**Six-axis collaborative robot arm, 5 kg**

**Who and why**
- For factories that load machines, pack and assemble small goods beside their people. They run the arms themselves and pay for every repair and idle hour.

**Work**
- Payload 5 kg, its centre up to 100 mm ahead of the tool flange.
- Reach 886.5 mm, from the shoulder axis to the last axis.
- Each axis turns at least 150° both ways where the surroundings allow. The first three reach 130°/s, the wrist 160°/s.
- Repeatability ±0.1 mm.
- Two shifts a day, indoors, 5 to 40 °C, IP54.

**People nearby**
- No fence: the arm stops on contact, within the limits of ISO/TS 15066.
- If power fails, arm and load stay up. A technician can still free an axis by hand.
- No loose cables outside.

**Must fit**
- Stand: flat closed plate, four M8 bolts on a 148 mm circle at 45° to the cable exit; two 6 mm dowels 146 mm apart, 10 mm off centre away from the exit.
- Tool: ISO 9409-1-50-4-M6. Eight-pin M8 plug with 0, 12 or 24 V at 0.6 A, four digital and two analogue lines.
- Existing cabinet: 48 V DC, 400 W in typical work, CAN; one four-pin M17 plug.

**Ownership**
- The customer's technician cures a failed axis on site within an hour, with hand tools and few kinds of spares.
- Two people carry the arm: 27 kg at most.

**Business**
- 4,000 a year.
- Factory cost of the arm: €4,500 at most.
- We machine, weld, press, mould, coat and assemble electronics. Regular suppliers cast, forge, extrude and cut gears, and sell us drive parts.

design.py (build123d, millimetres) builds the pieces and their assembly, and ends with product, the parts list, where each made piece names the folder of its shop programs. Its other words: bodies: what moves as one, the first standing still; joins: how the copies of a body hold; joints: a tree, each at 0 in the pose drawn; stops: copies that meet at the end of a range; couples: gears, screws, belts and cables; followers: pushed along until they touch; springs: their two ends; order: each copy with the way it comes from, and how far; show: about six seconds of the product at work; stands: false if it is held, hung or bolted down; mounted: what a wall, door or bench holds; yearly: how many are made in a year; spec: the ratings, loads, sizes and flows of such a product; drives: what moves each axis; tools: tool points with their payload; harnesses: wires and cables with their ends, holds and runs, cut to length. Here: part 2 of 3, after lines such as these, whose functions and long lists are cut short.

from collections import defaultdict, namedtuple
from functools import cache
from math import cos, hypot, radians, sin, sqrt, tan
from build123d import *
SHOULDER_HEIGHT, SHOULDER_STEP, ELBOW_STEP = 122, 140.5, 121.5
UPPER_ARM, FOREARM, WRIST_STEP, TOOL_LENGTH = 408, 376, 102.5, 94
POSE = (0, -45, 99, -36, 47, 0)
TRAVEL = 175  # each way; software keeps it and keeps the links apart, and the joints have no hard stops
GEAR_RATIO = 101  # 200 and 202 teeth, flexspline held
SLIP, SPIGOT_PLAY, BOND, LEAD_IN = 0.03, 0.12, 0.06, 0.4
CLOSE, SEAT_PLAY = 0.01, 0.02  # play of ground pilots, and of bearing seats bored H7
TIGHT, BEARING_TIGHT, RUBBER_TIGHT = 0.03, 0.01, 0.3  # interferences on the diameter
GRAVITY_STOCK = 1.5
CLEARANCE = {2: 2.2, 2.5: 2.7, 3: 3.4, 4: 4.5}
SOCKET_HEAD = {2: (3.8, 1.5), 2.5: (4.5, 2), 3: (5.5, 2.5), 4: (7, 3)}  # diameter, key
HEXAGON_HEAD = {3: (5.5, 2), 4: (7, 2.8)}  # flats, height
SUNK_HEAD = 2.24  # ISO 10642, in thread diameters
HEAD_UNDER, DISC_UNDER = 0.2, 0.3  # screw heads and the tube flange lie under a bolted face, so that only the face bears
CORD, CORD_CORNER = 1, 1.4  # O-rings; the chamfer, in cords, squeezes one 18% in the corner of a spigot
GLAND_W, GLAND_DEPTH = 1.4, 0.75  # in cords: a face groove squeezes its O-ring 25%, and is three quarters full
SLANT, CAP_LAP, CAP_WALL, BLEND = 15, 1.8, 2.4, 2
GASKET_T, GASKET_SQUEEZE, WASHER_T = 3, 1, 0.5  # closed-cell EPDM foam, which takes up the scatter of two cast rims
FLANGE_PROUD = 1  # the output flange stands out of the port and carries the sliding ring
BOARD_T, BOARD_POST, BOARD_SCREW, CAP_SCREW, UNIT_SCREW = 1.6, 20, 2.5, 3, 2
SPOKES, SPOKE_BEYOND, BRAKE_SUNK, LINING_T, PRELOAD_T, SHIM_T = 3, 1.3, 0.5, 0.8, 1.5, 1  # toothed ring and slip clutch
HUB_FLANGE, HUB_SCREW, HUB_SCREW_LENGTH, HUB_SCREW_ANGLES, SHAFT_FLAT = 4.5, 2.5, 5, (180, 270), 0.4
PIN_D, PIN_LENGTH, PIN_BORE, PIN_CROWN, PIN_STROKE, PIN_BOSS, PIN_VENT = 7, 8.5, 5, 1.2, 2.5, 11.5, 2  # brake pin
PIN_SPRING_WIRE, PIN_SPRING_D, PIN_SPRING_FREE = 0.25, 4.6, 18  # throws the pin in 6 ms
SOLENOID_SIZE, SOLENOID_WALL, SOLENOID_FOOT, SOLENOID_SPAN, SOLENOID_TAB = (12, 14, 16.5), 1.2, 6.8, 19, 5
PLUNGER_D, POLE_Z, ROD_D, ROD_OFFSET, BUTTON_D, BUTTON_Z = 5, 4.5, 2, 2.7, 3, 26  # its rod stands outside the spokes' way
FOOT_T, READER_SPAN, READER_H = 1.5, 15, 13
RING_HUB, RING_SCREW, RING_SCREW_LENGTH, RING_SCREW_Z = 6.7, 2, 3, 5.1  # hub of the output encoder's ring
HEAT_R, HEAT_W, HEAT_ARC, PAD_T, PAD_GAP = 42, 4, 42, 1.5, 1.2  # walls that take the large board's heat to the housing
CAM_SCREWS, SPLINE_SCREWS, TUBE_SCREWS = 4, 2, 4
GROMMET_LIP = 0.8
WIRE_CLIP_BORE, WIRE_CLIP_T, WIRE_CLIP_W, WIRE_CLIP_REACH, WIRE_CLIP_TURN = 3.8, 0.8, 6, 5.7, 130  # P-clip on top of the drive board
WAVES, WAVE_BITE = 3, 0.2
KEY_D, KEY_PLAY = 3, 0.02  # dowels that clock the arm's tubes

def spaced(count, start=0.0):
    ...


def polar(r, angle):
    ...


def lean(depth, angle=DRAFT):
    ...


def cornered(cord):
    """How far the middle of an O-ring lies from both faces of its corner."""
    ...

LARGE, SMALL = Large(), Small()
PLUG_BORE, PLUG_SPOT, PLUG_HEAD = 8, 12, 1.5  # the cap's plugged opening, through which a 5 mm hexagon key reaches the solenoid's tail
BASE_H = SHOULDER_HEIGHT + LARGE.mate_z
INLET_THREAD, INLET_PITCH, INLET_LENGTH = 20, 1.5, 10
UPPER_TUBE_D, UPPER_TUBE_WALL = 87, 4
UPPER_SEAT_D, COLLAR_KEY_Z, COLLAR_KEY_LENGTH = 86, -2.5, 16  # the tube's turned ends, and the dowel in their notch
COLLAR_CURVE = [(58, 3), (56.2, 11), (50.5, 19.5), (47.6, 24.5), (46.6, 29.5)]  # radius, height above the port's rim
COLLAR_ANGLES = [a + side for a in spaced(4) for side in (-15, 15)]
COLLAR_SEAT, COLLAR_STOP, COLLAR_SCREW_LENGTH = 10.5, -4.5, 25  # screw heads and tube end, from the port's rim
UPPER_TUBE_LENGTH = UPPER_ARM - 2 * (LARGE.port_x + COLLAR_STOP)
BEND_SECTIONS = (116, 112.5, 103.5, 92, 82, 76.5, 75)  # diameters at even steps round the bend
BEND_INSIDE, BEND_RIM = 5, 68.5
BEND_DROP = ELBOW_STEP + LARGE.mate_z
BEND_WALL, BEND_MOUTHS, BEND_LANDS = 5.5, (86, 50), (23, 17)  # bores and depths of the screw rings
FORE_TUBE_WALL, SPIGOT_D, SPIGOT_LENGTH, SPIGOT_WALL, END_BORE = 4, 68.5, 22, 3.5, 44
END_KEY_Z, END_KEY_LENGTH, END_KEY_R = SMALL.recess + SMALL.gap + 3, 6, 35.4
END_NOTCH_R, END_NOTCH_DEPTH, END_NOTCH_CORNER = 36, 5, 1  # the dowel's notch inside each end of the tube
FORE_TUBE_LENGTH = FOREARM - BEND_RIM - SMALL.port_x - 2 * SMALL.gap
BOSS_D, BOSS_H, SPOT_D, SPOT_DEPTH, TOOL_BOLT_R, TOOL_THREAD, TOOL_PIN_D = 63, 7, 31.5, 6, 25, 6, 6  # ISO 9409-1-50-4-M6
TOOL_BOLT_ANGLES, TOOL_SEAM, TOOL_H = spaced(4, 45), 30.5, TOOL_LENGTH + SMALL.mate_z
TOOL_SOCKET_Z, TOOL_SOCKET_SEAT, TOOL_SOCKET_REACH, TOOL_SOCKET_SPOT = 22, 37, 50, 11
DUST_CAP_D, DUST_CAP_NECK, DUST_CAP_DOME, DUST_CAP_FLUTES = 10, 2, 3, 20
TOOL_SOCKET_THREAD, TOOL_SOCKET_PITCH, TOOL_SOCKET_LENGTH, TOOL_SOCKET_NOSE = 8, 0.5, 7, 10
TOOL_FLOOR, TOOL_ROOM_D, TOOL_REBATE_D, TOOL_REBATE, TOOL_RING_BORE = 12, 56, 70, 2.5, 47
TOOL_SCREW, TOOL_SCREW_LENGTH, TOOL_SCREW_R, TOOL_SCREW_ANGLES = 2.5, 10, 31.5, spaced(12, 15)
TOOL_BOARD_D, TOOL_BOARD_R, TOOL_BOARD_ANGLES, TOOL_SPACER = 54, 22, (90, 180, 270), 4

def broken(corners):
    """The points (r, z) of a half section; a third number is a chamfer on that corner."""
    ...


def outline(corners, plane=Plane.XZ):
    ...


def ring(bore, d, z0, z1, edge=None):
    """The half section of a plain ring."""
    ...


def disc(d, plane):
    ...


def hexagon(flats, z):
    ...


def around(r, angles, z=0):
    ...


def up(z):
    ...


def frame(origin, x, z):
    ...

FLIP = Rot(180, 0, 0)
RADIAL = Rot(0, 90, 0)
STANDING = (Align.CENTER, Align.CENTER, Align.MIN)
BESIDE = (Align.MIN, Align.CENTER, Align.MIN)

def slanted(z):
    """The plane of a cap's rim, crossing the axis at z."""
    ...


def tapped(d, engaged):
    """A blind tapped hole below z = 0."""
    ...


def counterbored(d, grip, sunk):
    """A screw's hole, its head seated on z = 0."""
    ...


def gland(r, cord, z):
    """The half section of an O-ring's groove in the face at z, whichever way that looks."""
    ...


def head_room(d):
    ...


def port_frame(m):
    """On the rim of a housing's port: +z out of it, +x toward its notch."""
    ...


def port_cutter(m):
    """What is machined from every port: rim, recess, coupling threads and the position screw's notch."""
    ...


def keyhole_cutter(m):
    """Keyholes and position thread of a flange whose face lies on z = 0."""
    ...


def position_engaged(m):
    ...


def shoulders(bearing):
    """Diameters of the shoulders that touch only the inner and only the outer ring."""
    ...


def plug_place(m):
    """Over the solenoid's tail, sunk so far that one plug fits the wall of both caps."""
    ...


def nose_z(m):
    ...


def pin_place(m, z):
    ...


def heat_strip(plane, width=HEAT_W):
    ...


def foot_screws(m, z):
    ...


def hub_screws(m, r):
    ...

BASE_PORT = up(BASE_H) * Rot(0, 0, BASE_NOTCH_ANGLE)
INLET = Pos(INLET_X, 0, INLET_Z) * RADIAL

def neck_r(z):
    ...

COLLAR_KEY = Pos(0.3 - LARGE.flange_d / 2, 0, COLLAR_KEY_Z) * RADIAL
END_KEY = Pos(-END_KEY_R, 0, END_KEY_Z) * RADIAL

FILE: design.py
NOTCH_DEPTH = COLLAR_KEY_Z - COLLAR_STOP + 0.3  # to the centre of its round end


def collar_section():
    """The straight faces, from one end of its curve round to the other; the origin lies on the port's rim."""
    m, bore, socket = LARGE, UPPER_TUBE_D / 2 - UPPER_TUBE_WALL, UPPER_SEAT_D / 2 + BOND
    spigot, top = (m.flange_d - SPIGOT_PLAY) / 2, COLLAR_CURVE[-1][1]
    return [COLLAR_CURVE[-1], (socket, top, LEAD_IN), (socket, COLLAR_STOP), (bore, COLLAR_STOP), (bore, -m.recess, LEAD_IN),
            (spigot, -m.recess, CORD_CORNER), (spigot, 0.1), (m.port_d / 2, 0.1), COLLAR_CURVE[0]]


@cache
def make_collar():
    m, top = LARGE, COLLAR_CURVE[-1][1]
    with BuildPart() as collar:
        with BuildSketch(Plane.XZ):
            with BuildLine():
                ThreePointArc(*COLLAR_CURVE[:3])
                ThreePointArc(*COLLAR_CURVE[2:])
                Polyline(*broken(collar_section()))
            make_face()
        revolve(axis=Axis.Z)
        with Locations(*around(m.coupling_r, COLLAR_ANGLES, COLLAR_SEAT)):
            add(counterbored(m.screw, COLLAR_SCREW_LENGTH, top), mode=Mode.SUBTRACT)
        with Locations(Pos(m.flange_d / 2, 0, -m.position_depth) * RADIAL):
            add(tapped(m.screw, position_engaged(m)), mode=Mode.SUBTRACT)
        with Locations(COLLAR_KEY):
            Hole((KEY_D - CLOSE) / 2, COLLAR_KEY_LENGTH)
    return collar.part


def upper_tube_section():
    r, seat, bore, end, step = UPPER_TUBE_D / 2, UPPER_SEAT_D / 2, UPPER_TUBE_D / 2 - UPPER_TUBE_WALL, UPPER_TUBE_LENGTH, COLLAR_CURVE[-1][1] - COLLAR_STOP
    return [(bore, 0, LEAD_IN), (seat, 0, LEAD_IN), (seat, step), (r, step + r - seat), (r, end - step - r + seat), (seat, end - step), (seat, end, LEAD_IN), (bore, end, LEAD_IN)]


def make_upper_tube():
    with BuildPart() as tube:
        revolve(outline(upper_tube_section()), Axis.Z)
        with BuildSketch(Plane.YZ):
            with Locations((0, 0), (0, UPPER_TUBE_LENGTH)):
                SlotCenterToCenter(2 * NOTCH_DEPTH, KEY_D + KEY_PLAY, rotation=90)
        extrude(amount=-UPPER_TUBE_D, mode=Mode.SUBTRACT)
    return tube.part


# The bend's frame is that of its large port.
BEND_PIVOT = (LARGE.port_d / 2 + BEND_INSIDE, 0, SMALL.port_d / 2 + BEND_INSIDE - BEND_DROP)
BEND_PORT = frame((BEND_RIM, 0, -BEND_DROP), (0, 0, -1), (1, 0, 0))


def bend_sections(wall):
    """Circles that fan out about the inside of the bend."""
    step = 90 / (len(BEND_SECTIONS) - 1)
    return [disc(d - 2 * wall, Plane(Pos(*BEND_PIVOT) * Rot(0, -k * step, 0) * Pos(-BEND_INSIDE - d / 2, 0, 0))) for k, d in enumerate(BEND_SECTIONS)]


@cache
def bend_core(prints):
    """The room in the bend, running out of both ports by the length of the core's prints."""
    with BuildPart() as core:
        loft(bend_sections(BEND_WALL))
        split(bisect_by=Plane.XY.offset(-BEND_LANDS[0]), keep=Keep.BOTTOM)
        split(bisect_by=Plane(BEND_PORT).offset(-BEND_LANDS[1]), keep=Keep.BOTTOM)
        for port, d, land in zip((Plane.XY, Plane(BEND_PORT)), BEND_MOUTHS, BEND_LANDS):
            extrude(disc(d, port.offset(-land - 3)), amount=land + 3 + prints)
    return core.part


@cache
def bend_body():
    with BuildPart() as body:
        loft(bend_sections(0))
        large_end, small_end = body.faces().filter_by(GeomType.PLANE).sort_by(SortBy.AREA, reverse=True)
        extrude(large_end, amount=GRAVITY_STOCK - BEND_PIVOT[2])
        extrude(small_end, amount=GRAVITY_STOCK + BEND_RIM - BEND_PIVOT[0])
    return body.part


def make_forearm_bend():
    with BuildPart() as bend:
        add(bend_body())
        add(bend_core(5), mode=Mode.SUBTRACT)
        add(port_cutter(LARGE), mode=Mode.SUBTRACT)
        add(BEND_PORT * port_cutter(SMALL), mode=Mode.SUBTRACT)
    return bend.part


def forearm_end_section():
    m, spigot = SMALL, SPIGOT_D / 2 - BOND
    rim, start = (m.flange_d - SPIGOT_PLAY) / 2, m.recess + m.gap
    end, hollow = start + SPIGOT_LENGTH, SPIGOT_D / 2 - SPIGOT_WALL
    return [(END_BORE / 2, 0, 1), (rim, 0, LEAD_IN), (rim, m.keyhole_t), (spigot, m.keyhole_t), (spigot, end, LEAD_IN), (hollow, end, LEAD_IN),
            (hollow, END_KEY_Z + KEY_D), (END_BORE / 2, END_KEY_Z + KEY_D, 1)]


@cache
def make_forearm_end():
    m = SMALL
    with BuildPart() as end:
        revolve(outline(forearm_end_section()), Axis.Z)
        revolve(outline(ring(m.neck_d, m.port_d, m.keyhole_t, m.recess + m.gap)), Axis.Z, mode=Mode.SUBTRACT)  # spanner gap
        add(keyhole_cutter(m), mode=Mode.SUBTRACT)
        with Locations(END_KEY):
            Hole((KEY_D - CLOSE) / 2, END_KEY_R)
    return end.part


def forearm_tube_section():
    r, seat, bore, end = SMALL.port_d / 2, SPIGOT_D / 2, SMALL.port_d / 2 - FORE_TUBE_WALL, FORE_TUBE_LENGTH
    return [(seat, 0, LEAD_IN), (r, 0, 0.3), (r, end, 0.3), (seat, end, LEAD_IN), (seat, end - SPIGOT_LENGTH), (bore, end - SPIGOT_LENGTH),
            (bore, SPIGOT_LENGTH), (seat, SPIGOT_LENGTH)]


def make_forearm_tube():
    with BuildPart() as tube:
        revolve(outline(forearm_tube_section()), Axis.Z)
        with BuildSketch(Plane.XY, Plane.XY.offset(FORE_TUBE_LENGTH - END_NOTCH_DEPTH)):
            RectangleRounded(END_NOTCH_R, KEY_D + KEY_PLAY, END_NOTCH_CORNER, align=(Align.MIN, Align.CENTER))
        extrude(amount=END_NOTCH_DEPTH, mode=Mode.SUBTRACT)
    return tube.part


# ================================================================ Tool end: z from the flange's face toward the wrist, +x toward the socket
TOOL_PORT = up(TOOL_H) * Rot(0, 0, -90)
TOOL_SOCKET = Pos(TOOL_SOCKET_SEAT, 0, TOOL_SOCKET_Z) * RADIAL
TOOL_LEDGE = TOOL_SEAM - TOOL_REBATE
TOOL_HEAD_Z = TOOL_H - SMALL.recess - HEAD_UNDER
TOOL_ENGAGED = TOOL_SCREW_LENGTH - (TOOL_HEAD_Z - TOOL_LEDGE)
TOOL_BOARD_ENGAGED = TOOL_SCREW_LENGTH - BOARD_T - TOOL_SPACER
TOOL_BOLT_ENGAGED = 6


def tool_body_section():
    r, boss = SMALL.port_d / 2, BOSS_D / 2 - 0.01
    return [(0, SPOT_DEPTH), (SPOT_D / 2, SPOT_DEPTH), (SPOT_D / 2, 0, 0.8), (boss, 0, 0.8), (boss, BOSS_H), (r, BOSS_H, 1), (r, TOOL_SEAM, 0.3),
            (TOOL_REBATE_D / 2, TOOL_SEAM, 0.3), (TOOL_REBATE_D / 2, TOOL_LEDGE), (TOOL_ROOM_D / 2, TOOL_LEDGE, 0.3), (TOOL_ROOM_D / 2, TOOL_FLOOR), (0, TOOL_FLOOR)]


def make_tool_body():
    with BuildPart() as body:
        revolve(outline(tool_body_section()), Axis.Z)
        with Locations(*[at * FLIP for at in around(TOOL_BOLT_R, TOOL_BOLT_ANGLES)]):
            add(tapped(TOOL_THREAD, TOOL_BOLT_ENGAGED), mode=Mode.SUBTRACT)
        with Locations(Pos(TOOL_BOLT_R, 0, 0) * FLIP):
            Hole(TOOL_PIN_D / 2, SPOT_DEPTH)
            Hole(TOOL_PIN_D / 2 - 0.1, SPOT_DEPTH + 1)
        with Locations(*around(TOOL_SCREW_R, TOOL_SCREW_ANGLES, TOOL_LEDGE)):
            add(tapped(TOOL_SCREW, TOOL_ENGAGED), mode=Mode.SUBTRACT)
        with Locations(*around(TOOL_BOARD_R, TOOL_BOARD_ANGLES, TOOL_FLOOR)):
            add(tapped(BOARD_SCREW, TOOL_BOARD_ENGAGED), mode=Mode.SUBTRACT)
        with Locations(TOOL_SOCKET * up(1)):
            CounterBoreHole(TOOL_SOCKET_THREAD / 2, TOOL_SOCKET_SPOT / 2, 1, 12)
    return body.part


def tool_ring_section():
    m, spigot = SMALL, (TOOL_REBATE_D - SPIGOT_PLAY) / 2
    return [(TOOL_RING_BORE / 2, TOOL_LEDGE, LEAD_IN), (spigot, TOOL_LEDGE, CORD_CORNER), (spigot, TOOL_SEAM + 0.1), (m.port_d / 2, TOOL_SEAM + 0.1, 0.3),
            (m.port_d / 2, TOOL_H, 0.3), (m.flange_d / 2, TOOL_H, LEAD_IN), (m.flange_d / 2, TOOL_H - m.recess), (TOOL_RING_BORE / 2, TOOL_H - m.recess, LEAD_IN)]


def make_tool_ring():
    m = SMALL
    with BuildPart() as tool_ring:
        revolve(outline(tool_ring_section()), Axis.Z)
        add(TOOL_PORT * port_cutter(m), mode=Mode.SUBTRACT)
        with Locations(*[TOOL_PORT * at for at in around(m.coupling_r, m.coupling_angles)]):
            Hole(m.screw / 2)
        with Locations(*around(TOOL_SCREW_R, TOOL_SCREW_ANGLES, TOOL_H - m.recess)):
            CounterSinkHole(CLEARANCE[TOOL_SCREW] / 2, SUNK_HEAD * TOOL_SCREW / 2 + HEAD_UNDER, counter_sink_angle=90)
    return tool_ring.part


# ================================================================ Bought parts
@cache
def make_ring(bore, d, z0, z1, edge=None):
    """Spacers, washers, springs and rotors."""
    with BuildPart() as part:
        revolve(outline(ring(bore, d, z0, z1, edge)), Axis.Z)
    return part.part


def make_o_ring(r, cord):
    """Its middle lies on z = 0 at the radius r; it is drawn round, into the faces that squeeze it."""
    with BuildPart() as o_ring:
        Torus(r, cord / 2)
    return o_ring.part


@cache
def make_dowel(length):
    with BuildPart() as dowel:
        revolve(outline([(0, 0), (KEY_D / 2, 0, 0.3), (KEY_D / 2, length, 0.3), (0, length)]), Axis.Z)
    return dowel.part


@cache
def make_circlip(clip):
    inner, across = clip.groove / 2, (clip.gap + clip.lug_w) / 2
    down = sqrt((inner + clip.lug - clip.hole) ** 2 - across**2)
    with BuildPart() as circlip:
        with BuildSketch():
            with Locations((0, 0.2 * clip.back)):
                Circle(inner + 0.8 * clip.back)
            with Locations((-across, -0.6 * inner), (across, -0.6 * inner)):
                Rectangle(clip.lug_w, inner + clip.lug, align=(Align.CENTER, Align.MAX))
            Circle(inner + clip.lug, mode=Mode.INTERSECT)
            Circle(inner, mode=Mode.SUBTRACT)
            Rectangle(clip.gap, inner + clip.lug, align=(Align.CENTER, Align.MAX), mode=Mode.SUBTRACT)
            with Locations((-across, -down), (across, -down)):
                Circle(clip.hole / 2, mode=Mode.SUBTRACT)
        extrude(amount=clip.t)
    return circlip.part


@cache
def make_screw(kind, d, length):
    r, (head, key) = d / 2, SOCKET_HEAD[d]
    crown = {
        "ISO4762": [(r, 0), (head / 2, 0), (head / 2, d, d / 10), (0, d)],
        "ISO7380": [(r, 0), (0.95 * d, 0), (0.95 * d, 0.1 * d), (0.75 * d, 0.35 * d), (0.45 * d, 0.55 * d), (0, 0.55 * d)],
        "ISO10642": [(r, r - SUNK_HEAD * r), (SUNK_HEAD * r, 0), (0, 0)],
        "ISO4017": [(r, 0), (0, 0)],
        "ISO4026": [(r, 0), (0, 0)],
    }[kind]
    with BuildPart() as screw:
        revolve(outline([(0, -length), (r, -length, 0.12 * d), *crown]), Axis.Z)
        if kind == "ISO4017":
            extrude(Rot(0, 0, 30) * hexagon(HEXAGON_HEAD[d][0], 0), amount=HEXAGON_HEAD[d][1])
        else:
            extrude(hexagon({"ISO4762": key, "ISO4026": d / 2}.get(kind, 0.63 * d), crown[-1][1]), amount=-0.4 * d, mode=Mode.SUBTRACT)
    return screw.part


STUD, POST_FLATS, POST_THREAD = 6, 5, 7


@cache
def make_standoff(d, length):
    with BuildPart() as standoff:
        extrude(hexagon(POST_FLATS, 0), amount=length)
        extrude(disc(d, Plane.XY), amount=-STUD)
        extrude(disc(d, Plane.XY.offset(length)), amount=-POST_THREAD, mode=Mode.SUBTRACT)
    return standoff.part


def raceway(r, z0, z1, depth):
    """Where two bearing rings meet, with the row of balls or rollers on the inner one."""
    third = (z1 - z0) / 3
    return [(r, z0), (r, z0 + third - depth), (r + depth, z0 + third), (r + depth, z1 - third), (r, z1 - third + depth), (r, z1)]


@cache
def make_ball_bearing(size, outer):
    bore, d, width = size
    seat, middle = (d if outer else bore) / 2, (bore + d) / 4 - 0.4 + 0.04 * outer
    with BuildPart() as bearing_ring:
        revolve(outline([*raceway(middle, 0, width, 0.7), (seat, width, 0.2), (seat, 0, 0.2)]), Axis.Z)
    return bearing_ring.part


def inner_ring_threads(m):
    return [(m.screw, m.spline_r, m.gear_angles), (m.cam_screw, m.spline_screw_r, spaced(SPLINE_SCREWS))]


@cache
def make_main_bearing(m, outer):
    bore, d, _ = m.main_bearing
    race = raceway(m.spline_d / 2 + 1 + 0.04 * outer, m.outer_z + (0 if outer else 0.5), m.hat_z - (0 if outer else 0.5), 2)
    with BuildPart() as bearing_ring:
        if outer:
            inside = raceway(m.spline_d / 2 + 1.04, m.outer_z + 0.5, m.hat_z - 0.5, 2)[1:-1]
            revolve(outline([race[0], *inside, race[-1], (d / 2, m.hat_z, 0.3), (d / 2, m.outer_z, 0.3)]), Axis.Z)
            with Locations(*around(m.bearing_r, m.gear_angles, m.hat_z)):
                Hole(CLEARANCE[m.screw] / 2)
            for z in (m.outer_z, m.hat_z):
                revolve(gland(m.hat_cord_r, m.hat_cord.cord, z), Axis.Z, mode=Mode.SUBTRACT)
        else:
            revolve(outline([(m.spline_d / 2, m.inner_z, 0.3), (m.spline_d / 2, race[0][1]), *race, (bore / 2, race[-1][1]),
                             (bore / 2, m.inner_z, CORD_CORNER * m.spline_cord.cord)]), Axis.Z)
            for size, r, angles in inner_ring_threads(m):
                with Locations(*around(r, angles, m.inner_z)):
                    Cylinder(size / 2, 3 * size, align=STANDING, mode=Mode.SUBTRACT)
    return bearing_ring.part


@cache
def make_lip_seal(size):
    """Its back lies on z = 0, and its lip is drawn into the shaft."""
    r, outer, width = size[0] / 2, (size[1] + RUBBER_TIGHT) / 2, size[2]
    with BuildPart() as seal:
        revolve(outline([(r + 0.6, 0), (outer, 0), (outer, width), (outer - 0.9, width), (outer - 0.9, 1), (r + 1.4, 1), (r + 0.9, width - 0.3),
                         (r + 0.3, width - 0.3), (r - 0.1, width - 1)]), Axis.Z)
    return seal.part


@cache
def make_circular_spline(m):  # the reducer is drawn without teeth, and its oval cam round
    """Its ground spigot centres it in the crossed roller bearing's bore, and two sunk screws hold it there while the wave generator goes in."""
    bore, rim, spigot, end = (m.mesh_d + 0.1) / 2, (m.spline_d - SLIP) / 2, (m.main_bearing[0] - CLOSE) / 2, m.inner_z + m.spline_spigot
    with BuildPart() as spline:
        revolve(outline([(bore, m.spline_z, 0.3), (rim, m.spline_z, 0.3), (rim, m.inner_z, 0.3), (spigot, m.inner_z), (spigot, end, 0.3), (bore, end, 0.3)]), Axis.Z)
        with Locations(*around(m.spline_r, m.gear_angles, m.inner_z)):
            Hole(CLEARANCE[m.screw] / 2)
        with Locations(*[at * FLIP for at in around(m.spline_screw_r, spaced(SPLINE_SCREWS), m.spline_z + head_room(m.cam_screw))]):
            add(counterbored(m.cam_screw, m.cam_length, head_room(m.cam_screw)), mode=Mode.SUBTRACT)
        revolve(gland(m.spline_cord_r, m.spline_cord.cord, m.spline_z), Axis.Z, mode=Mode.SUBTRACT)
    return spline.part

@cache
def make_flexspline(m):
    teeth, rim, brim, web = m.mesh_d / 2, m.main_bearing[1] / 2, m.hat_brim_d / 2, m.wall_z - 0.8
    with BuildPart() as hat:
        revolve(outline([(teeth - 0.8, m.spline_z), (teeth, m.spline_z), (teeth, m.inner_z + 1), (teeth - 0.3, m.inner_z + 2), (teeth - 0.3, web - 0.5),
                         (brim, web - 0.5), (brim, m.hat_z), (rim, m.hat_z), (rim, m.wall_z, 0.3), (brim, m.wall_z), (brim, web), (teeth - 0.8, web)]), Axis.Z)
        with Locations(*around(m.bearing_r, m.gear_angles, m.wall_z)):
            Hole(CLEARANCE[m.screw] / 2)
        revolve(gland(m.hat_cord_r, m.hat_cord.cord, m.wall_z), Axis.Z, mode=Mode.SUBTRACT)
    return hat.part


@cache
def make_wave_generator(m):
    """The cam with its thin ball bearing."""
    with BuildPart() as cam:
        revolve(outline(ring(m.nose_seal[0] + 0.02, m.mesh_d - 1.7, m.spline_z, m.inner_z, 0.3)), Axis.Z)
        for z in (m.spline_z, m.inner_z - 1):
            revolve(outline(ring(0.78 * m.mesh_d, 0.89 * m.mesh_d, z, z + 1)), Axis.Z, mode=Mode.SUBTRACT)
        with Locations(*[at * FLIP for at in around(m.cam_r, spaced(CAM_SCREWS), m.spline_z + head_room(m.cam_screw))]):
            add(counterbored(m.cam_screw, m.cam_length, head_room(m.cam_screw)), mode=Mode.SUBTRACT)
    return cam.part


@cache
def make_stator(m):
    with BuildPart() as stator:
        revolve(outline(ring(m.stator_bore, m.stator_d, m.stator_z, m.stator_z + m.stack)), Axis.Z)
        revolve(outline(ring(m.stator_bore + 1.5, m.stator_d - 5, m.stator_z - m.end_turns, m.stator_z + m.stack + m.end_turns, 0.8)), Axis.Z)
    return stator.part


def make_rotor(m):
    return make_ring(m.rotor_bore, m.stator_bore - 1.2, m.stator_z, m.stator_z + m.stack, 0.3)


@cache
def make_wave_spring(spring):
    """It stands on z = 0, and its crests are drawn into what it presses; the nested turns are drawn as one"""
    pack = spring.t * spring.turns
    rise = (spring.fitted + WAVE_BITE - pack) / 2
    rims = [Edge.make_spline([(*polar(d / 2, a), rise * (1 - cos(radians(WAVES * a)))) for a in spaced(8 * WAVES)], periodic=True, parameters=list(range(8 * WAVES + 1)))
            for d in (spring.bore, spring.d)]
    with BuildPart() as wave:
        add(Solid.extrude(Face.make_surface_from_curves(*rims), (0, 0, pack)))
    return wave.part


@cache
def make_motor_encoder_ring(m):
    bore, (z0, z1) = m.spigot_d + BOND, m.encoder_z
    with BuildPart() as encoder_ring:
        revolve(outline(ring(bore, m.encoder_d, z0, z1, 0.2)), Axis.Z)
        revolve(outline(ring(bore + 4, m.encoder_d - 4, z0 + 1.5, z1)), Axis.Z, mode=Mode.SUBTRACT)
    return encoder_ring.part


def ring_screw(m):
    return Pos(-(m.tube_d - CLOSE) / 2 - RING_SCREW_LENGTH, 0, m.encoder_z[1] + RING_SCREW_Z) * Rot(0, -90, 0)


@cache
def make_output_encoder_ring(m):
    """It sits on the ground tube, against the tube's bearing, and tells which of the motor's turns the joint is in; the motor's ring gives the fine angle."""
    bore, nose, rim, hub, z = m.tube_d / 2, shoulders(m.tube_bearing)[0] / 2, m.encoder_d / 2, m.tube_d / 2 + 3.5, m.encoder_z[1]
    with BuildPart() as encoder_ring:
        revolve(outline([(bore, z, 0.2), (nose, z), (nose, z + 0.7), (rim, z + 0.7, 0.2), (rim, z + 3.7, 0.2), (rim - 2, z + 3.7), (rim - 2, z + 2.2),
                         (hub, z + 2.2), (hub, z + RING_HUB, 0.2), (bore, z + RING_HUB, 0.2)]), Axis.Z)
        with Locations(ring_screw(m)):
            Hole(RING_SCREW / 2, RING_SCREW_LENGTH + 1)
    return encoder_ring.part


def foot(x, span):
    """The two-screw foot of solenoid and reader, on the support plate's rim."""
    with BuildSketch() as sketch:
        with Locations((x, 0)):
            SlotCenterToCenter(span, 5, rotation=90)
            with GridLocations(0, span, 1, 2):
                Circle(CLEARANCE[UNIT_SCREW] / 2, mode=Mode.SUBTRACT)
    return sketch.sketch


@cache
def make_encoder_reader(m):
    """Two heads, one over the other, half a millimetre off the rings."""
    nose, back = m.encoder_d / 2 + 0.5, m.reader_r + 2.5
    with BuildPart() as reader:
        extrude(foot(m.reader_r, READER_SPAN), amount=FOOT_T)
        extrude(outline([(nose, FOOT_T), (back, FOOT_T), (back, 4), (nose + 6, 4), (nose + 6, READER_H, 1), (nose, READER_H)]), amount=4.5, both=True)
    return reader.part


def pole(r):
    """A point of the cone on which the plunger lands."""
    return r, POLE_Z + lean(r - ROD_D / 2, 60)


@cache
def make_solenoid_frame():
    length, width, height = SOLENOID_SIZE
    floor, roof, rod, bore, tail = FOOT_T + SOLENOID_WALL, height - SOLENOID_WALL, *(d / 2 + 0.05 for d in (ROD_D, PLUNGER_D, BUTTON_D))
    with BuildPart() as body:
        extrude(foot(SOLENOID_FOOT, SOLENOID_SPAN), amount=FOOT_T)
        Box(length, width, height, align=STANDING)
        with Locations(up(floor)):
            Box(length, width - 2 * SOLENOID_WALL, roof - floor, align=STANDING, mode=Mode.SUBTRACT)
            Cylinder(length / 2 - 0.5, roof - floor, align=STANDING)
        Box(SOLENOID_FOOT + 2.5, 5, SOLENOID_TAB, align=BESIDE)
        revolve(outline([(0, 0), (rod, 0), pole(rod), pole(bore), (bore, roof), (tail, roof), (tail, height), (0, height)]), Axis.Z, mode=Mode.SUBTRACT)
    return body.part


@cache
def make_solenoid_plunger():
    """Drawn energised, holding the brake pin down. Its tail stands out of the drive board: pressed through the cap's opening, it frees the joint."""
    tip, back = -BRAKE_SUNK - PIN_STROKE, SOLENOID_SIZE[2] - SOLENOID_WALL - PIN_STROKE
    with BuildPart() as plunger:
        revolve(outline([(0, tip), (ROD_D / 2, tip, 0.2), pole(ROD_D / 2), pole(PLUNGER_D / 2), (PLUNGER_D / 2, back), (BUTTON_D / 2, back),
                         (BUTTON_D / 2, BUTTON_Z, 0.5), (0, BUTTON_Z)]), Axis.Z)
    return plunger.part


def make_pin_spring():
    return make_ring(PIN_SPRING_D - 2 * PIN_SPRING_WIRE, PIN_SPRING_D, LARGE.well_z - LARGE.pin_z, PIN_LENGTH - PIN_CROWN)


def make_thermal_pad():
    """Drawn at its free thickness, into the wall that squeezes it against the board."""
    with BuildPart() as pad:
        extrude(heat_strip(Plane.XY), amount=PAD_T)
    return pad.part


@cache
def make_bush(m, bore, tight):
    """Its collar lies on z = 0, its shank in the wire tube."""
    r, shank = m.tube_d / 2, (m.tube_d - 2 + tight) / 2
    with BuildPart() as bush:
        revolve(outline([(bore / 2, 1.5, 0.5), (r, 1.5, 0.5), (r, 0), (shank, 0), (shank, -5, 0.2), (bore / 2, -5)]), Axis.Z)
    return bush.part


@cache
def make_grommet(m):
    """It sits in the drive board and grips the wires, so that their twist stays off the terminals."""
    bore, lip, waist, top = m.grip_d / 2, m.tube_d / 2, (m.tube_d - 2 + RUBBER_TIGHT) / 2, BOARD_T + GROMMET_LIP
    with BuildPart() as grommet:
        revolve(outline([(bore, top, 0.4), (lip, top, 0.3), (lip, BOARD_T), (waist, BOARD_T), (waist, 0), (lip, 0), (waist, -2), (bore, -2, 0.4)]), Axis.Z)
    return grommet.part


def make_cap_plug():
    """Its head lies on z = 0, and its lip snaps under the cap's wall; it is hollow, so that it can be prised out."""
    waist, lip, end = (PLUG_BORE + RUBBER_TIGHT) / 2, PLUG_BORE / 2 + 1, -CAP_WALL - 2
    with BuildPart() as plug:
        revolve(outline([(0, PLUG_HEAD), (lip, PLUG_HEAD, 0.3), (lip, 0), (waist, 0), (waist, -CAP_WALL), (lip, -CAP_WALL), (waist, end),
                         (waist - 1.5, end), (waist - 1.5, 0.5), (0, 0.5)]), Axis.Z)
    return plug.part


WIRE_CLIP_EYE = Pos(WIRE_CLIP_REACH, 0, WIRE_CLIP_BORE / 2 + WIRE_CLIP_T) * Rot(-90, 0, 0)  # +z along the wires, toward their terminal


def wire_clip_place(m):
    return Pos(*polar(m.board_r, m.wire_clip_angle), m.board_z + BOARD_T) * Rot(0, 0, WIRE_CLIP_TURN)


def make_wire_clip():
    """Drawn shut: its two tabs lie one on the other on z = 0, round the screw."""
    with BuildPart() as clip:
        Cylinder(WIRE_CLIP_W / 2, 2 * WIRE_CLIP_T, align=STANDING)
        Box(WIRE_CLIP_REACH, WIRE_CLIP_W, 2 * WIRE_CLIP_T, align=BESIDE)
        Hole(CLEARANCE[BOARD_SCREW] / 2)
        with Locations(WIRE_CLIP_EYE):
            Cylinder(WIRE_CLIP_BORE / 2 + WIRE_CLIP_T, WIRE_CLIP_W)
            Cylinder(WIRE_CLIP_BORE / 2, WIRE_CLIP_W, mode=Mode.SUBTRACT)
    return clip.part


@cache
def make_socket(thread, length, collar, collar_t, nose, reach, pins):
    """A round panel socket, its collar on z = 0 and its contacts' tails at -length."""
    with BuildPart() as socket:
        revolve(outline([(0, -length), (thread / 2, -length, 0.3), (thread / 2, 0), (nose / 2, collar_t), (nose / 2, reach, 0.3), (0.38 * nose, reach), (0.38 * nose, 4), (0, 4)]), Axis.Z)
        extrude(hexagon(collar, 0), amount=collar_t)
        with Locations(*around(0.25 * nose, spaced(pins), 4)):
            Cylinder(0.05 * nose, reach - 6, align=STANDING)
    return socket.part


def make_dust_cap():
    """Screwed on the tool socket, in whose frame it is drawn."""
    r, bore, top = DUST_CAP_D / 2, TOOL_SOCKET_THREAD / 2, TOOL_SOCKET_REACH - TOOL_SOCKET_SEAT
    with BuildPart() as cap:
        revolve(outline([(bore, DUST_CAP_NECK), (r, DUST_CAP_NECK, 0.3), (r, top - DUST_CAP_DOME), (r - 0.4, top - 1), (r - 1.4, top), (0, top),
                         (0, TOOL_SOCKET_NOSE), (bore, TOOL_SOCKET_NOSE)]), Axis.Z)
        with PolarLocations(r + 0.2, DUST_CAP_FLUTES, 180 / DUST_CAP_FLUTES):
            Cylinder(0.4, top, align=STANDING, mode=Mode.SUBTRACT)
    return cap.part


# ================================================================ The arm as it stands
def mate(m, angle):
    """The frame of the port that a module's output carries."""
    return up(m.mate_z) * Rot(0, 0, angle)


J1 = up(SHOULDER_HEIGHT) * Rot(0, 0, POSE[0] - 90)
J2 = J1 * frame((SHOULDER_STEP, 0, 0), (0, 0, 1), (1, 0, 0)) * Rot(0, 0, POSE[1])
J3 = J2 * Pos(UPPER_ARM, 0, 0) * Rot(0, 0, 180)
BEND = J3 * mate(LARGE, 180 + POSE[2])
J4 = BEND * frame((FOREARM, 0, -BEND_DROP), (-1, 0, 0), (0, 0, -1))
J5 = J4 * mate(SMALL, POSE[3]) * frame((0, 0, -WRIST_STEP - SMALL.mate_z), (0, 0, 1), (1, 0, 0))
J6 = J5 * mate(SMALL, POSE[4]) * frame((0, 0, -WRIST_STEP - SMALL.mate_z), (0, 0, 1), (1, 0, 0))
TOOL = J6 * up(-TOOL_LENGTH) * Rot(0, 0, 180 + POSE[5])

# Joint: its size, its frame, the port on its output, the link of its housing, the link of its output
MODULES = {
    "J1": (LARGE, J1, BASE_PORT, "shoulder", "base"),
    "J2": (LARGE, J2, J1 * port_frame(LARGE), "upper arm", "shoulder"),
    "J3": (LARGE, J3, BEND, "upper arm", "forearm"),
    "J4": (SMALL, J4, J5 * port_frame(SMALL), "forearm", "wrist 1"),
    "J5": (SMALL, J5, J6 * port_frame(SMALL), "wrist 1", "wrist 2"),
    "J6": (SMALL, J6, TOOL * TOOL_PORT, "wrist 2", "tool"),
}
LINKS = ["base", "shoulder", "upper arm", "forearm", "wrist 1", "wrist 2", "tool"]
PLACES, BODIES = defaultdict(list), defaultdict(list, {link: [] for link in LINKS})
JOINS, JOINTS, COUPLES, DRIVES, SPRINGS, STOPS, FOLLOWERS = [], [], [], [], [], [], []


def point(at, x=0, y=0, z=0):
    return [round(v, 4) for v in (at * Pos(x, y, z)).position]


def way(at, x=0, y=0, z=1):
    return [round(v, 6) for v in (at * Pos(x, y, z)).position - at.position]


def lay(name, body, *places):
    """Places copies of a piece on a body, and gives their names."""
    names = [f"{name}-{len(PLACES[name]) + k + 1}" for k in range(len(places))]
    PLACES[name] += places
    BODIES[body] += names
    return names


def put(copies, at, travel):
    """A step of the order: the copies come in along the frame's z, from that far off."""
    return {"put": copies, "from": way(at, z=1 if travel > 0 else -1), "travel": abs(travel)}


def screws(name, body, at, places):
    return put(lay(name, body, *[at * p for p in places]), at * places[0], 45)


def group(name, first, *steps):
    return {"group": name, "steps": [{"put": first}, *steps]}


def join(a, b, how):
    JOINS.append([a[0], b[0], how])


def copy_of(joint, piece):
    """The name of a piece that a module has once."""
    return f"{MODULES[joint][0].name} {piece}-{list(MODULES).index(joint) % 3 + 1}"


def standing_screws(m, body, port):
    return screws(f"{m.name} coupling screw", body, port, around(m.coupling_r, m.coupling_angles, FLANGE_PROUD))


def build_module(joint):
    """Lays out one joint module, and gives the group in which it is put together."""
    m, at, port, fixed, driven = MODULES[joint]
    out, (spinning, slipping, sliding, pushing) = port * up(-m.mate_z), (f"{joint} {body}" for body in ("rotor", "clutch", "brake pin", "plunger"))
    solenoid, guide = at * Rot(0, 0, m.solenoid_angle) * Pos(m.solenoid_r, 0, m.plate_z), at * pin_place(m, m.pin_z)

    def one(piece, body, place=at):
        return lay(f"{m.name} {piece}", body, place)

    def from_front(r, angles, z):
        return [p * FLIP for p in around(r, angles, z)]

    def rings(piece, outer, inner, z):
        return one(f"{piece} outer ring", outer, at * up(z)) + one(f"{piece} inner ring", inner, (out if inner == driven else at) * up(z))

    def grooved(piece, body, size, z, side):
        """An O-ring is laid in the groove of the face at z, which looks to that side."""
        return put(one(f"{piece} O-ring", body, at * up(z - side * GLAND_DEPTH * size.cord / 2)), at, 10 * side)

    def on_spigot(piece, body, size, z):
        return put(one(f"{piece} O-ring", body, at * up(z + cornered(size.cord))), at, 15)

    housing, stator, plate, seal_ring = (one(p, fixed) for p in ("housing", "stator", "support plate", "seal ring"))
    shaft, rotor, cam, hub, motor_ring = (one(p, spinning) for p in ("motor shaft", "rotor", "wave generator", "brake hub", "motor encoder ring"))
    spline, flange, tube, tube_flange = (one(p, driven, out) for p in ("circular spline", "output flange", "wire tube", "tube flange"))
    hat, front, rear = one("flexspline", fixed), rings("front bearing", fixed, spinning, m.front_bearing_z), rings("rear bearing", fixed, spinning, m.rear_bearing_z)
    shaft_seal = one("shaft seal", fixed, at * up(m.wall_z + m.shaft_seal[2]) * FLIP)
    main_seal, nose_seal = one("output seal", fixed, at * up(m.seal_z)), one("nose seal", driven, out * up(nose_z(m)))
    grip, bush = one("wire grip", driven, out * up(m.disc_z) * FLIP), one("wire bush", driven, out * up(m.tube_end_z))
    steady, grommet = rings("tube bearing", spinning, driven, m.encoder_z[0]), one("board grommet", fixed, at * up(m.board_z))
    magnet, plunger = lay("Solenoid frame", fixed, solenoid), lay("Solenoid plunger", pushing, solenoid)
    pin, spring, output_ring = lay("Brake pin", sliding, guide), lay("Brake pin spring", fixed, guide), one("output encoder ring", driven)
    toothed = one("toothed ring", slipping, at * up(m.toothed_z) * Rot(0, 0, m.solenoid_angle + 180 / SPOKES))
    linings = [one("brake lining", slipping, at * up(z - LINING_T)) for z in (m.flange_z, m.toothed_z)]
    pressure, clutch_spring, shim, circlip = (one(piece, spinning, at * up(z)) for piece, z in (
        ("preload ring", m.preload_z), ("clutch spring", m.shim_z + SHIM_T), ("clutch shim", m.shim_z), ("clutch circlip", m.clip_z)))
    bearing_spring = one("wave spring", fixed, at * up(m.spring_z) * FLIP)
    pads = lay("Thermal pad", fixed, *[at * place for place in around(0, m.heat_angles, m.board_z - PAD_T)])

    join(circlip, hub, "snap")
    for a, b in ((stator, housing), (rotor, shaft), (motor_ring, hub), (tube, tube_flange), *((lining, toothed) for lining in linings), *(([pad], plate) for pad in pads)):
        join(a, b, "glue")
    for a, b in ((front[1:], shaft), (rear[1:], shaft), (steady, hub), (shaft_seal, housing), (main_seal, seal_ring), (nose_seal, flange), (grip, tube), (bush, tube)):
        join(a, b, "press")

    carries_output, angle = LINKS.index(fixed) < LINKS.index(driven), POSE[list(MODULES).index(joint)]
    parent, child = (fixed, driven) if carries_output else (driven, fixed)
    JOINTS.append({"name": joint, "type": "hinge", "on": parent, "moves": child, "at": point(at), "axis": way(at), "range": [-TRAVEL - angle, TRAVEL - angle]})
    JOINTS.append({"name": spinning, "type": "hinge", "on": fixed, "moves": spinning, "at": point(at), "axis": way(at)})
    JOINTS.append({"name": slipping, "type": "hinge", "on": spinning, "moves": slipping, "at": point(at, z=m.toothed_z), "axis": way(at), "holds_by": pressure + linings[1]})
    for body, place in ((pushing, solenoid), (sliding, guide)):
        JOINTS.append({"name": body, "type": "slide", "on": fixed, "moves": body, "at": point(place), "axis": way(at), "range": [0, PIN_STROKE]})
    FOLLOWERS.append({"joint": sliding, "between": pin + plunger, "toward": 1})
    COUPLES.append({"follows": spinning, "drive": joint, "ratio": GEAR_RATIO if carries_output else -GEAR_RATIO, "between": cam + (spline if carries_output else hat), "unit": True})
    DRIVES.append({"joint": joint, "by": stator + rotor, "rated": m.rated, "peak": m.peak, "speed": m.speed, "brake": True})
    SPRINGS.append({"copy": spring[0], "from": [fixed, point(guide, z=m.well_z - m.pin_z)], "to": [sliding, point(guide, z=PIN_LENGTH - PIN_CROWN)]})
    for copy, body, wave, z in ((bearing_spring, fixed, m.bearing_spring, m.hub_z), (clutch_spring, spinning, m.clutch_spring, m.shim_z + SHIM_T)):
        SPRINGS.append({"copy": copy[0], "from": [body, point(at, z=z)], "to": [body, point(at, z=z + wave.fitted)]})
    STOPS.extend({"joint": pushing, "at": end, "between": plunger + magnet} for end in (0, PIN_STROKE))

    # Bearings are pressed on the bench, by their tight rings; all that goes on after them slides on.
    # The circular spline meshes with the flexspline while that is still round. The wave generator goes in last, turning, and the shaft
    # is tried for an even torque, which shows a centred mesh, before the flange closes the gear.
    # The module's four wires are threaded through the open tube and board; the slit grommet and grip are then put round them and pressed home.
    return group(
        joint, housing,
        put(shaft_seal, at, -50), put(stator, at, 100),
        group(f"{joint} shaft", shaft, put(rotor, at, 70), put(front, at, -70), put(rear, at, 40), put(bearing_spring, at, 40), put(plate, at, 40),
              group(f"{joint} friction disc", toothed, put(linings[0], at, 10), put(linings[1], at, -10)),
              group(f"{joint} brake", hub, put(steady, at, 20), put(motor_ring, at, 20),
                    *(put(piece, at, -25) for piece in ([f"@{joint} friction disc"], pressure, clutch_spring, shim, circlip))),
              put([f"@{joint} brake"], at, 40),
              *(screws("Hub screw", spinning, at, [place]) for place in hub_screws(m, m.hub_bore / 2 - SHAFT_FLAT + HUB_SCREW_LENGTH))),
        put([f"@{joint} shaft"], at, 150),
        screws(f"{m.name} plate screw", fixed, at, around(m.post_r, m.plate_angles, m.plate_z)),
        group(f"{joint} hat", hat, grooved("hat", fixed, m.hat_cord, m.wall_z, 1)), put([f"@{joint} hat"], at, -50),
        group(f"{joint} output bearing", rings("crossed roller", fixed, driven, 0),
              grooved("hat", fixed, m.hat_cord, m.hat_z, 1), grooved("hat", fixed, m.hat_cord, m.outer_z, -1)),
        put([f"@{joint} output bearing"], at, -50),
        group(f"{joint} seal ring", seal_ring, put(main_seal, at, -20), on_spigot("housing", fixed, m.housing_cord, m.brim_z)), put([f"@{joint} seal ring"], at, -40),
        screws(f"{m.name} bearing screw", fixed, at, from_front(m.bearing_r, m.gear_angles, m.ring_z + head_room(m.screw))),
        group(f"{joint} spline", spline, on_spigot("spline", driven, m.spline_cord, m.inner_z)), put([f"@{joint} spline"], at, -30),
        screws(f"{m.name} spline screw", driven, out, from_front(m.spline_screw_r, spaced(SPLINE_SCREWS), m.spline_z + head_room(m.cam_screw))),
        put(cam, at, -30),
        screws(f"{m.name} cam screw", spinning, at, from_front(m.cam_r, spaced(CAM_SCREWS), m.spline_z + head_room(m.cam_screw))),
        grooved("spline", driven, m.spline_cord, m.spline_z, -1),
        group(f"{joint} flange", flange, put(nose_seal, at, 20)), put([f"@{joint} flange"], at, -30),
        screws(f"{m.name} output screw", driven, out, from_front(m.spline_r, m.gear_angles, m.face_z + head_room(m.screw))),
        group(f"{joint} tube", tube, put(tube_flange, at, -20)), put([f"@{joint} tube"], at, -150),
        screws(f"{m.name} tube screw", driven, out, from_front(m.disc_r, spaced(TUBE_SCREWS), m.disc_z)),
        put(output_ring, at, 50), screws("Encoder ring screw", driven, at, [ring_screw(m)]), put(bush, at, 30),
        put(spring, at, 50), put(pin, at, 50), put(magnet + plunger, at, 50),
        put(one("encoder reader", fixed, at * Rot(0, 0, m.reader_angle) * up(m.plate_z)), at, 50),
        screws("Foot screw", fixed, at, foot_screws(m, m.plate_z + FOOT_T)),
        *(put([pad], at, 30) for pad in pads),
        screws("Board standoff", fixed, at, around(m.board_r, m.standoff_angles, m.plate_z)),
        screws(f"{m.name} cap standoff", fixed, at, around(m.post_r, m.cap_angles, m.plate_z)),
        put(one("drive board", fixed, at * up(m.board_z)), at, 40),
        screws("Board screw", fixed, at, around(m.board_r, m.board_angles, m.board_z + BOARD_T)),
        put(grommet, at, 20), put(grip, at, -20),
        *([] if fixed == "upper arm" else [standing_screws(m, fixed, at * port_frame(m))]),
    )


def couple(name, m, body, port, brings_flange):
    """A group is pushed over the screw heads and twisted home; the position screw, sliding ring and band follow."""
    side = 1 if brings_flange else -1
    position = port * Pos(m.port_d / 2 if body != "base" else neck_r(BASE_H - m.position_depth - m.screw), 0, -m.position_depth) * RADIAL
    return [
        {**put([f"@{name}"], port, 40 * side), "turn": {"at": point(port), "axis": way(port), "angle": -side * m.twist}},
        put(lay(f"{m.name} position screw", body, position), position, 15),
        {"put": lay(f"{m.name} sliding ring", body, port), "in_place": "opened"},
        {"put": lay(f"{m.name} band", body, port), "in_place": "opened"},
    ]


def bond_ends(tube, ends, keys, ports):
    """Each end takes its dowel, and is then bonded to the tube; the adhesive also fills the dowel's notch."""
    steps = []
    for end, key, port in zip(ends, keys, ports):
        join([key], [end], "press")
        join([end], tube, "glue")
        steps += [group(f"{end} with dowel", [end], put([key], port * RADIAL, -20)), put([f"@{end} with dowel"], port, -50)]
    return steps


def build_upper_arm():
    ports = [at * port_frame(LARGE) for at in (J2, J3)]
    tube, collars = lay("Upper arm tube", "upper arm", ports[0] * up(COLLAR_STOP)), lay("Collar", "upper arm", *ports)
    keys = lay("Collar dowel", "upper arm", *[port * COLLAR_KEY for port in ports])
    seats = [[port * p for p in around(LARGE.coupling_r, COLLAR_ANGLES, COLLAR_SEAT)] for port in ports]
    fixings = [[screws("Collar position screw", "upper arm", port, [Pos(LARGE.port_d / 2, 0, -LARGE.position_depth) * RADIAL]),
                *({"put": lay("Collar screw", "upper arm", at), "path": [way(at, z=48), way(at, 20, 0, 0)]} for at in end)] for port, end in zip(ports, seats)]
    o_rings = [put(lay("Collar O-ring", "upper arm", port * up(cornered(CORD) - LARGE.recess)), port, -20) for port in ports]
    return [group("upper tube", tube, *bond_ends(tube, collars, keys, ports), *o_rings), put(["@upper tube"], ports[0], 30), *fixings[0],
            build_module("J3"), put(["@J3"], ports[1], -30), *fixings[1]]


def build_forearm():
    ports = [BEND * BEND_PORT, J4 * port_frame(SMALL)]
    tube, ends = lay("Forearm tube", "forearm", ports[0] * up(SMALL.gap) * Rot(0, 0, 180)), lay("Forearm end", "forearm", *[p * up(-SMALL.recess) for p in ports])
    keys = lay("Forearm dowel", "forearm", *[port * up(-SMALL.recess) * END_KEY for port in ports])
    return [group("bend", lay("Forearm bend", "forearm", BEND), standing_screws(LARGE, "forearm", BEND), standing_screws(SMALL, "forearm", ports[0])),
            *couple("bend", LARGE, "forearm", BEND, False),
            group("forearm tube", tube, *bond_ends(tube, ends, keys, ports)), *couple("forearm tube", SMALL, "forearm", ports[0], True)]


def build_tool_end():
    board_z = TOOL_FLOOR + TOOL_SPACER
    return group(
        "tool end", lay("Tool body", "tool", TOOL),
        put(lay("Tool board spacer", "tool", *[TOOL * p for p in around(TOOL_BOARD_R, TOOL_BOARD_ANGLES, TOOL_FLOOR)]), TOOL, 30),
        put(lay("Tool board", "tool", TOOL * up(board_z)), TOOL, 30),
        screws("Tool board screw", "tool", TOOL, around(TOOL_BOARD_R, TOOL_BOARD_ANGLES, board_z + BOARD_T)),
        put(lay("Tool socket", "tool", TOOL * TOOL_SOCKET), TOOL * TOOL_SOCKET, 20), put(lay("Tool socket cap", "tool", TOOL * TOOL_SOCKET), TOOL * TOOL_SOCKET, 20),
        put(lay("Tool O-ring", "tool", TOOL * up(TOOL_LEDGE + cornered(CORD))), TOOL, 20), put(lay("Tool ring", "tool", TOOL), TOOL, 20),
        screws("Tool ring screw", "tool", TOOL, around(TOOL_SCREW_R, TOOL_SCREW_ANGLES, TOOL_HEAD_Z)),
        standing_screws(SMALL, "tool", TOOL * TOOL_PORT),
    )


def close_module(joint):
    """With its port coupled, the wires that come through it are connected and clipped from above; then the cap goes on."""
    m, at, _, fixed, _ = MODULES[joint]
    return [put(lay("Wire clip", fixed, at * wire_clip_place(m)), at, 30), screws("Wire clip screw", fixed, at, [wire_clip_place(m) * up(2 * WIRE_CLIP_T)]),
            put(lay(f"{m.name} gasket", fixed, at * Location(slanted(m.rim_z - GASKET_SQUEEZE / 2))), at, 70), put(lay(f"{m.name} cap", fixed, at), at, 70),
            screws("Cap washer", fixed, at, around(m.post_r, m.cap_angles, m.cap_seat_z)),
            screws("Cap screw", fixed, at, around(m.post_r, m.cap_angles, m.cap_seat_z + WASHER_T)),
            put(lay("Cap plug", fixed, at * plug_place(m)), at, 20)]


ORDER = [
    {"put": lay("Base", "base", Location())}, put(lay("Base socket", "base", INLET), INLET, 40), standing_screws(LARGE, "base", BASE_PORT),
    build_module("J1"), *couple("J1", LARGE, "base", BASE_PORT, True),
    build_module("J2"), *couple("J2", LARGE, "shoulder", J1 * port_frame(LARGE), True),
    *build_upper_arm(), *build_forearm(),
    build_module("J4"), *couple("J4", SMALL, "forearm", J4 * port_frame(SMALL), False),
    build_module("J5"), *couple("J5", SMALL, "wrist 1", J5 * port_frame(SMALL), False),
    build_module("J6"), *couple("J6", SMALL, "wrist 2", J6 * port_frame(SMALL), False),
    build_tool_end(), *couple("tool end", SMALL, "tool", TOOL * TOOL_PORT, False),
    *[step for joint in MODULES for step in close_module(joint)],
]

# ================================================================ Wiring
# Rails
#   +48V  safety extra-low voltage from the cabinet, behind its 12 A slow fuse: 8.5 A without end, 20 A for seconds. It loops from
#         board to board; a 4 A slow fuse at each small board's inlet guards its own bridges and the thinner wires beyond.
#         The cabinet's resistor takes braking energy. Cut off from it, a drive shorts its windings at 53 V, and a TVS diode clamps the spike.
#         The stop buttons have the drives halt the motors, then open the contactors: the rail falls, and the six brake pins spring in.
#   +12V  on each drive board, LMR16006 from +48V behind a 0.5 A fuse, 0.6 A: gate drivers.
#   +3V3  on each board, LMR16006 from +12V (tool: from +48V), 0.6 A: controller, CAN transceiver, current amplifiers, encoders.
#   +24V  on the tool board, LM5164 from +48V behind a 1 A fuse, 0.8 A, switched to 0, 12 or 24 V: the tool socket.
# In each of the six modules
#   motor     three half bridges with LM5109 drivers, shunts and INA181 amplifiers, socket J5, harness "motor" (peaks: large 15 A, small 4 A)
#   brake     +48V behind the 0.5 A fuse, through two switches in series, socket J7, harness "brake". The controller works the low one: 0.25 A
#             for 0.1 s, after turning the spoke off the pin, then chopped to 0.05 A. The high one opens by itself when the rail is under 35 V
#             or the controller's heartbeat stays away for 10 ms, so no single fault keeps a brake off.
#   heat      an NTC in the winding, socket J8, harness "thermistor", and one on the board against the bridges. The controller lowers the current
#             from 100 C in the winding or 85 C at the bridges, and stops the arm on its brakes at 115 C or 100 C.
#   encoders  motor and output ring on the controller's SPI, socket J6, harness "encoders"
# Between modules: seven four-wire harnesses, red and black for 48 V, blue and white for CAN, which ends in 120 ohms on the tool board.
# The CAN pair is twisted from end to end, but listed as twisted only where it runs alone
ENCODER_NETS = ["+3V3", "GND", "SCK", "MISO", "CS_MOTOR", "CS_OUTPUT"]
THERMISTOR_NETS = ["T_MOTOR", "GND"]
TOOL_NETS = ["GND", "+24V", "DIO0", "DIO1", "DIO2", "DIO3", "AI0", "AI1"]
ENCODER_COLOURS = ["red", "black", "yellow", "green", "blue", "white"]
TOOL_COLOURS = ["white", "brown", "green", "yellow", "grey", "pink", "blue", "red"]
THERMISTOR_ASIDE = 6  # degrees from the phase leads
FREE_LENGTHS = {  # along the wire tube, and to each socket of the drive board
    LARGE: {"tube": 144, "J1": 14, "J2": 29, "J3": 32, "J4": 39, "J5": 62, "J6": 50, "J7": 45, "J8": 85},
    SMALL: {"tube": 104, "J1": 12, "J2": 18, "J3": 36, "J4": 27, "J5": 55, "J6": 45, "J7": 37, "J8": 65},
}
POWER_WIRES = {16: "AWG16 {} PTFE flex", 20: "AWG20 {} silicone", 22: "AWG22 {} silicone"}
BASE_PLUGS = {"power": ("XT30", (4, 24, 9)), "bus": ("JST SM 2", (4, 11, 10))}  # inline pairs on the floor of the base's well


def socket(joint, ref):
    return {"board": copy_of(joint, "drive board"), "ref": ref}


def module_leads(joint):
    """The leads of motor, thermistor, encoders and brake rise through notches in the board's edge."""
    m, at = MODULES[joint][:2]
    top, edge, phase = m.board_z + BOARD_T, m.board_d / 2 - 1.5, ("AWG16 {} silicone", 10) if m is LARGE else ("AWG22 {} silicone", 3.5)
    solenoid = f"Solenoid frame-{list(MODULES).index(joint) + 1}"

    def lead(name, unit, angle, r, z, out, ref, points, wires):
        side = at * Rot(0, 0, angle)
        return {"name": f"{joint} {name}", "after": copy_of(joint, "drive board"),
                "ends": {"unit": {"on": unit, "by": "lead", "at": point(side, r, 0, z), "out": way(side, *out), "row": way(side, 0, 1, 0)}, "board": socket(joint, ref)},
                "runs": [["unit", FREE_LENGTHS[m][ref], *(point(side, r, 0, z) for r, z in points), "board"]],
                "wires": [[net, f"unit.{k}", f"board.{pin}", *size] for k, (net, pin, *size) in enumerate(wires, 1)]}

    over = [(edge, m.board_z), (edge - 1, top + 9)]
    return [
        lead("motor", copy_of(joint, "stator"), m.motor_angle, m.stator_d / 2 - 2.5, m.stator_z + m.stack + m.end_turns / 2 + 0.3, (1, 0, 0), "J5", [(edge, m.plate_z), (edge, m.board_z - 5)],
             [(net, pin, phase[0].format(colour), phase[1]) for pin, (net, colour) in enumerate(zip("UVW", ("yellow", "red", "black")), 1)]),
        lead("thermistor", copy_of(joint, "stator"), m.motor_angle + THERMISTOR_ASIDE, m.stator_d / 2 - 2.5, m.stator_z + m.stack + m.end_turns - 1.2, (1, 0, 0), "J8",
             [(edge - 1, m.plate_z), *over], [(net, pin, "AWG30 white PTFE", 0.01) for pin, net in enumerate(THERMISTOR_NETS, 1)]),
        lead("encoders", copy_of(joint, "encoder reader"), m.reader_angle, m.reader_r, m.plate_z + 4, (0, 0, 1), "J6", over,
             [(net, pin, f"AWG30 {colour} silicone", 0.1) for pin, (net, colour) in enumerate(zip(ENCODER_NETS, ENCODER_COLOURS), 1)]),
        lead("brake", solenoid, m.solenoid_angle, m.solenoid_r + SOLENOID_FOOT + 1, m.plate_z + SOLENOID_TAB, (0, 0, 1), "J7", over,
             [("COIL", 1, "AWG28 red silicone", 0.1), ("BRAKE", 3, "AWG28 black silicone", 0.1)]),
    ]


def tube_side(joint):
    """Along the axis from the grip in the output flange to the board's grommet, between which the joint's turn twists the wires."""
    m, at = MODULES[joint][:2]
    top, free, (grip, fork, power, bus) = m.board_z + BOARD_T, FREE_LENGTHS[m], (f"{joint}_{n}" for n in ("grip", "grommet", "power", "bus"))
    return {"start": grip, "pins": [f"{power}.1", f"{power}.2", f"{bus}.1", f"{bus}.2"],
            "ends": {power: {**socket(joint, "J2"), "out": way(at, 0, 1, 0)}, bus: socket(joint, "J4")},
            "holds": {grip: {"by": (bush := copy_of(joint, "wire grip")), "after": bush, "at": point(at, z=m.disc_z + 1.75), "along": way(at)},
                      fork: {"by": (grommet := copy_of(joint, "board grommet")), "after": grommet, "at": point(at, z=m.board_z), "along": way(at)}},
            "runs": [[grip, free["tube"], fork], [fork, free["J2"], point(at, m.sockets["J2"][0] / 3, -m.tube_d / 2, top + m.tube_d / 2), power],
                     {"via": [fork, free["J4"], point(at, *(v / 3 for v in m.sockets["J4"][:2]), top + 12), bus], "cover": "twisted"}]}


def port_side(joint, coupled):
    """From the clip on top of the board to the board's sockets; connected after the step coupled."""
    m, at = MODULES[joint][:2]
    free, (clip, power, bus), number = FREE_LENGTHS[m], (f"{joint}_{n}" for n in ("clip", "power", "bus")), list(MODULES).index(joint) + 1
    eye = at * wire_clip_place(m) * WIRE_CLIP_EYE
    return {"start": clip, "fused": m is SMALL, "pins": [f"{power}.1", f"{power}.2", f"{bus}.1", f"{bus}.2"],
            "ends": {power: {**socket(joint, "J1"), "out": way(at, *polar(1, m.sockets["J1"][2] - 90), 0), "after": coupled}, bus: {**socket(joint, "J3"), "after": coupled}},
            "holds": {clip: {"by": f"Wire clip-{number}", "after": f"Wire clip screw-{number}", "at": point(eye), "along": way(eye)}},
            "runs": [[clip, free["J1"], power], {"via": [clip, free["J3"], point(eye, 4, -7, 8), bus], "cover": "twisted"}]}


def base_plugs(out, mates=None):
    """One half of each inline pair, its wires leaving along x."""
    return {name: {"on": "Base-1", "by": by, "at": list(at), "out": [out, 0, 0], "row": [0, 1, 0], **({"mates": f"{mates}.{name}"} if mates else {})}
            for name, (by, at) in BASE_PLUGS.items()}

def inlet_side():
    return {"start": "inlet", "pins": [f"inlet.{k}" for k in (1, 2, 3, 4)], "holds": {}, "runs": [],
            "ends": {"inlet": contacts("Base socket-1", "lead", INLET * up(-INLET_LENGTH), 3.5, 4)}}


def plug_side(ends, *bus_way):
    return {"start": "power", "pins": ["power.1", "power.2", "bus.1", "bus.2"], "holds": {}, "ends": ends, "runs": [{"via": [*bus_way, "bus"], "cover": "twisted"}]}


def tool_side():
    return {"start": "tool_power", "pins": ["tool_power.1", "tool_power.2", "tool_bus.1", "tool_bus.2"], "holds": {},
            "runs": [{"via": ["J6_grip", 75, *slack(TOOL, 16, (-20, -60, -100), 28), point(TOOL, 3, -4.5, 23), "tool_bus"], "cover": "twisted"}],
            "ends": {end: {"board": "Tool board-1", "ref": ref} for end, ref in (("tool_power", "J1"), ("tool_bus", "J2"))}}


def slack(at, r, angles, z):
    """A loop of spare length, so that a coupling parts before its wires are undone."""
    return [point(at, *polar(r, a), z) for a in angles]


def contacts(copy, by, at, r, count):
    return {"on": copy, "by": by, "at": point(at), "out": way(at, z=-1), "pins": {str(k): point(at, *polar(r, a)) for k, a in enumerate(spaced(count), 1)}}


def four_wires(name, after, first, between, second, size, amps, **cover):
    """Joins two sides by the free length and the points in between."""
    plus, run = "+48V>+48V_IN" if second.get("fused") else "+48V", {"via": [first["start"], *between, second["start"]], **cover}
    wires = [(plus, POWER_WIRES[size].format("red"), amps), ("GND", POWER_WIRES[size].format("black"), amps),
             ("CANH", "AWG26 white PTFE flex", 0.05), ("CANL", "AWG26 blue PTFE flex", 0.05)]
    return {"name": name, "after": after, "ends": first["ends"] | second["ends"], "holds": first["holds"] | second["holds"],
            "runs": [*first["runs"], run, *second["runs"]], "wires": [[net, a, b, *wire] for (net, *wire), a, b in zip(wires, first["pins"], second["pins"])]}


def window(joint, beyond=0):
    m, at = MODULES[joint][:2]
    return point(at, m.board_d / 2 - 1.5 + beyond, 0, m.window - min(beyond, m.window) / 2)


def notch(joint):
    m, at = MODULES[joint][:2]
    return point(at, m.board_d / 2 - 1.5, 1.5, m.board_z - 4)
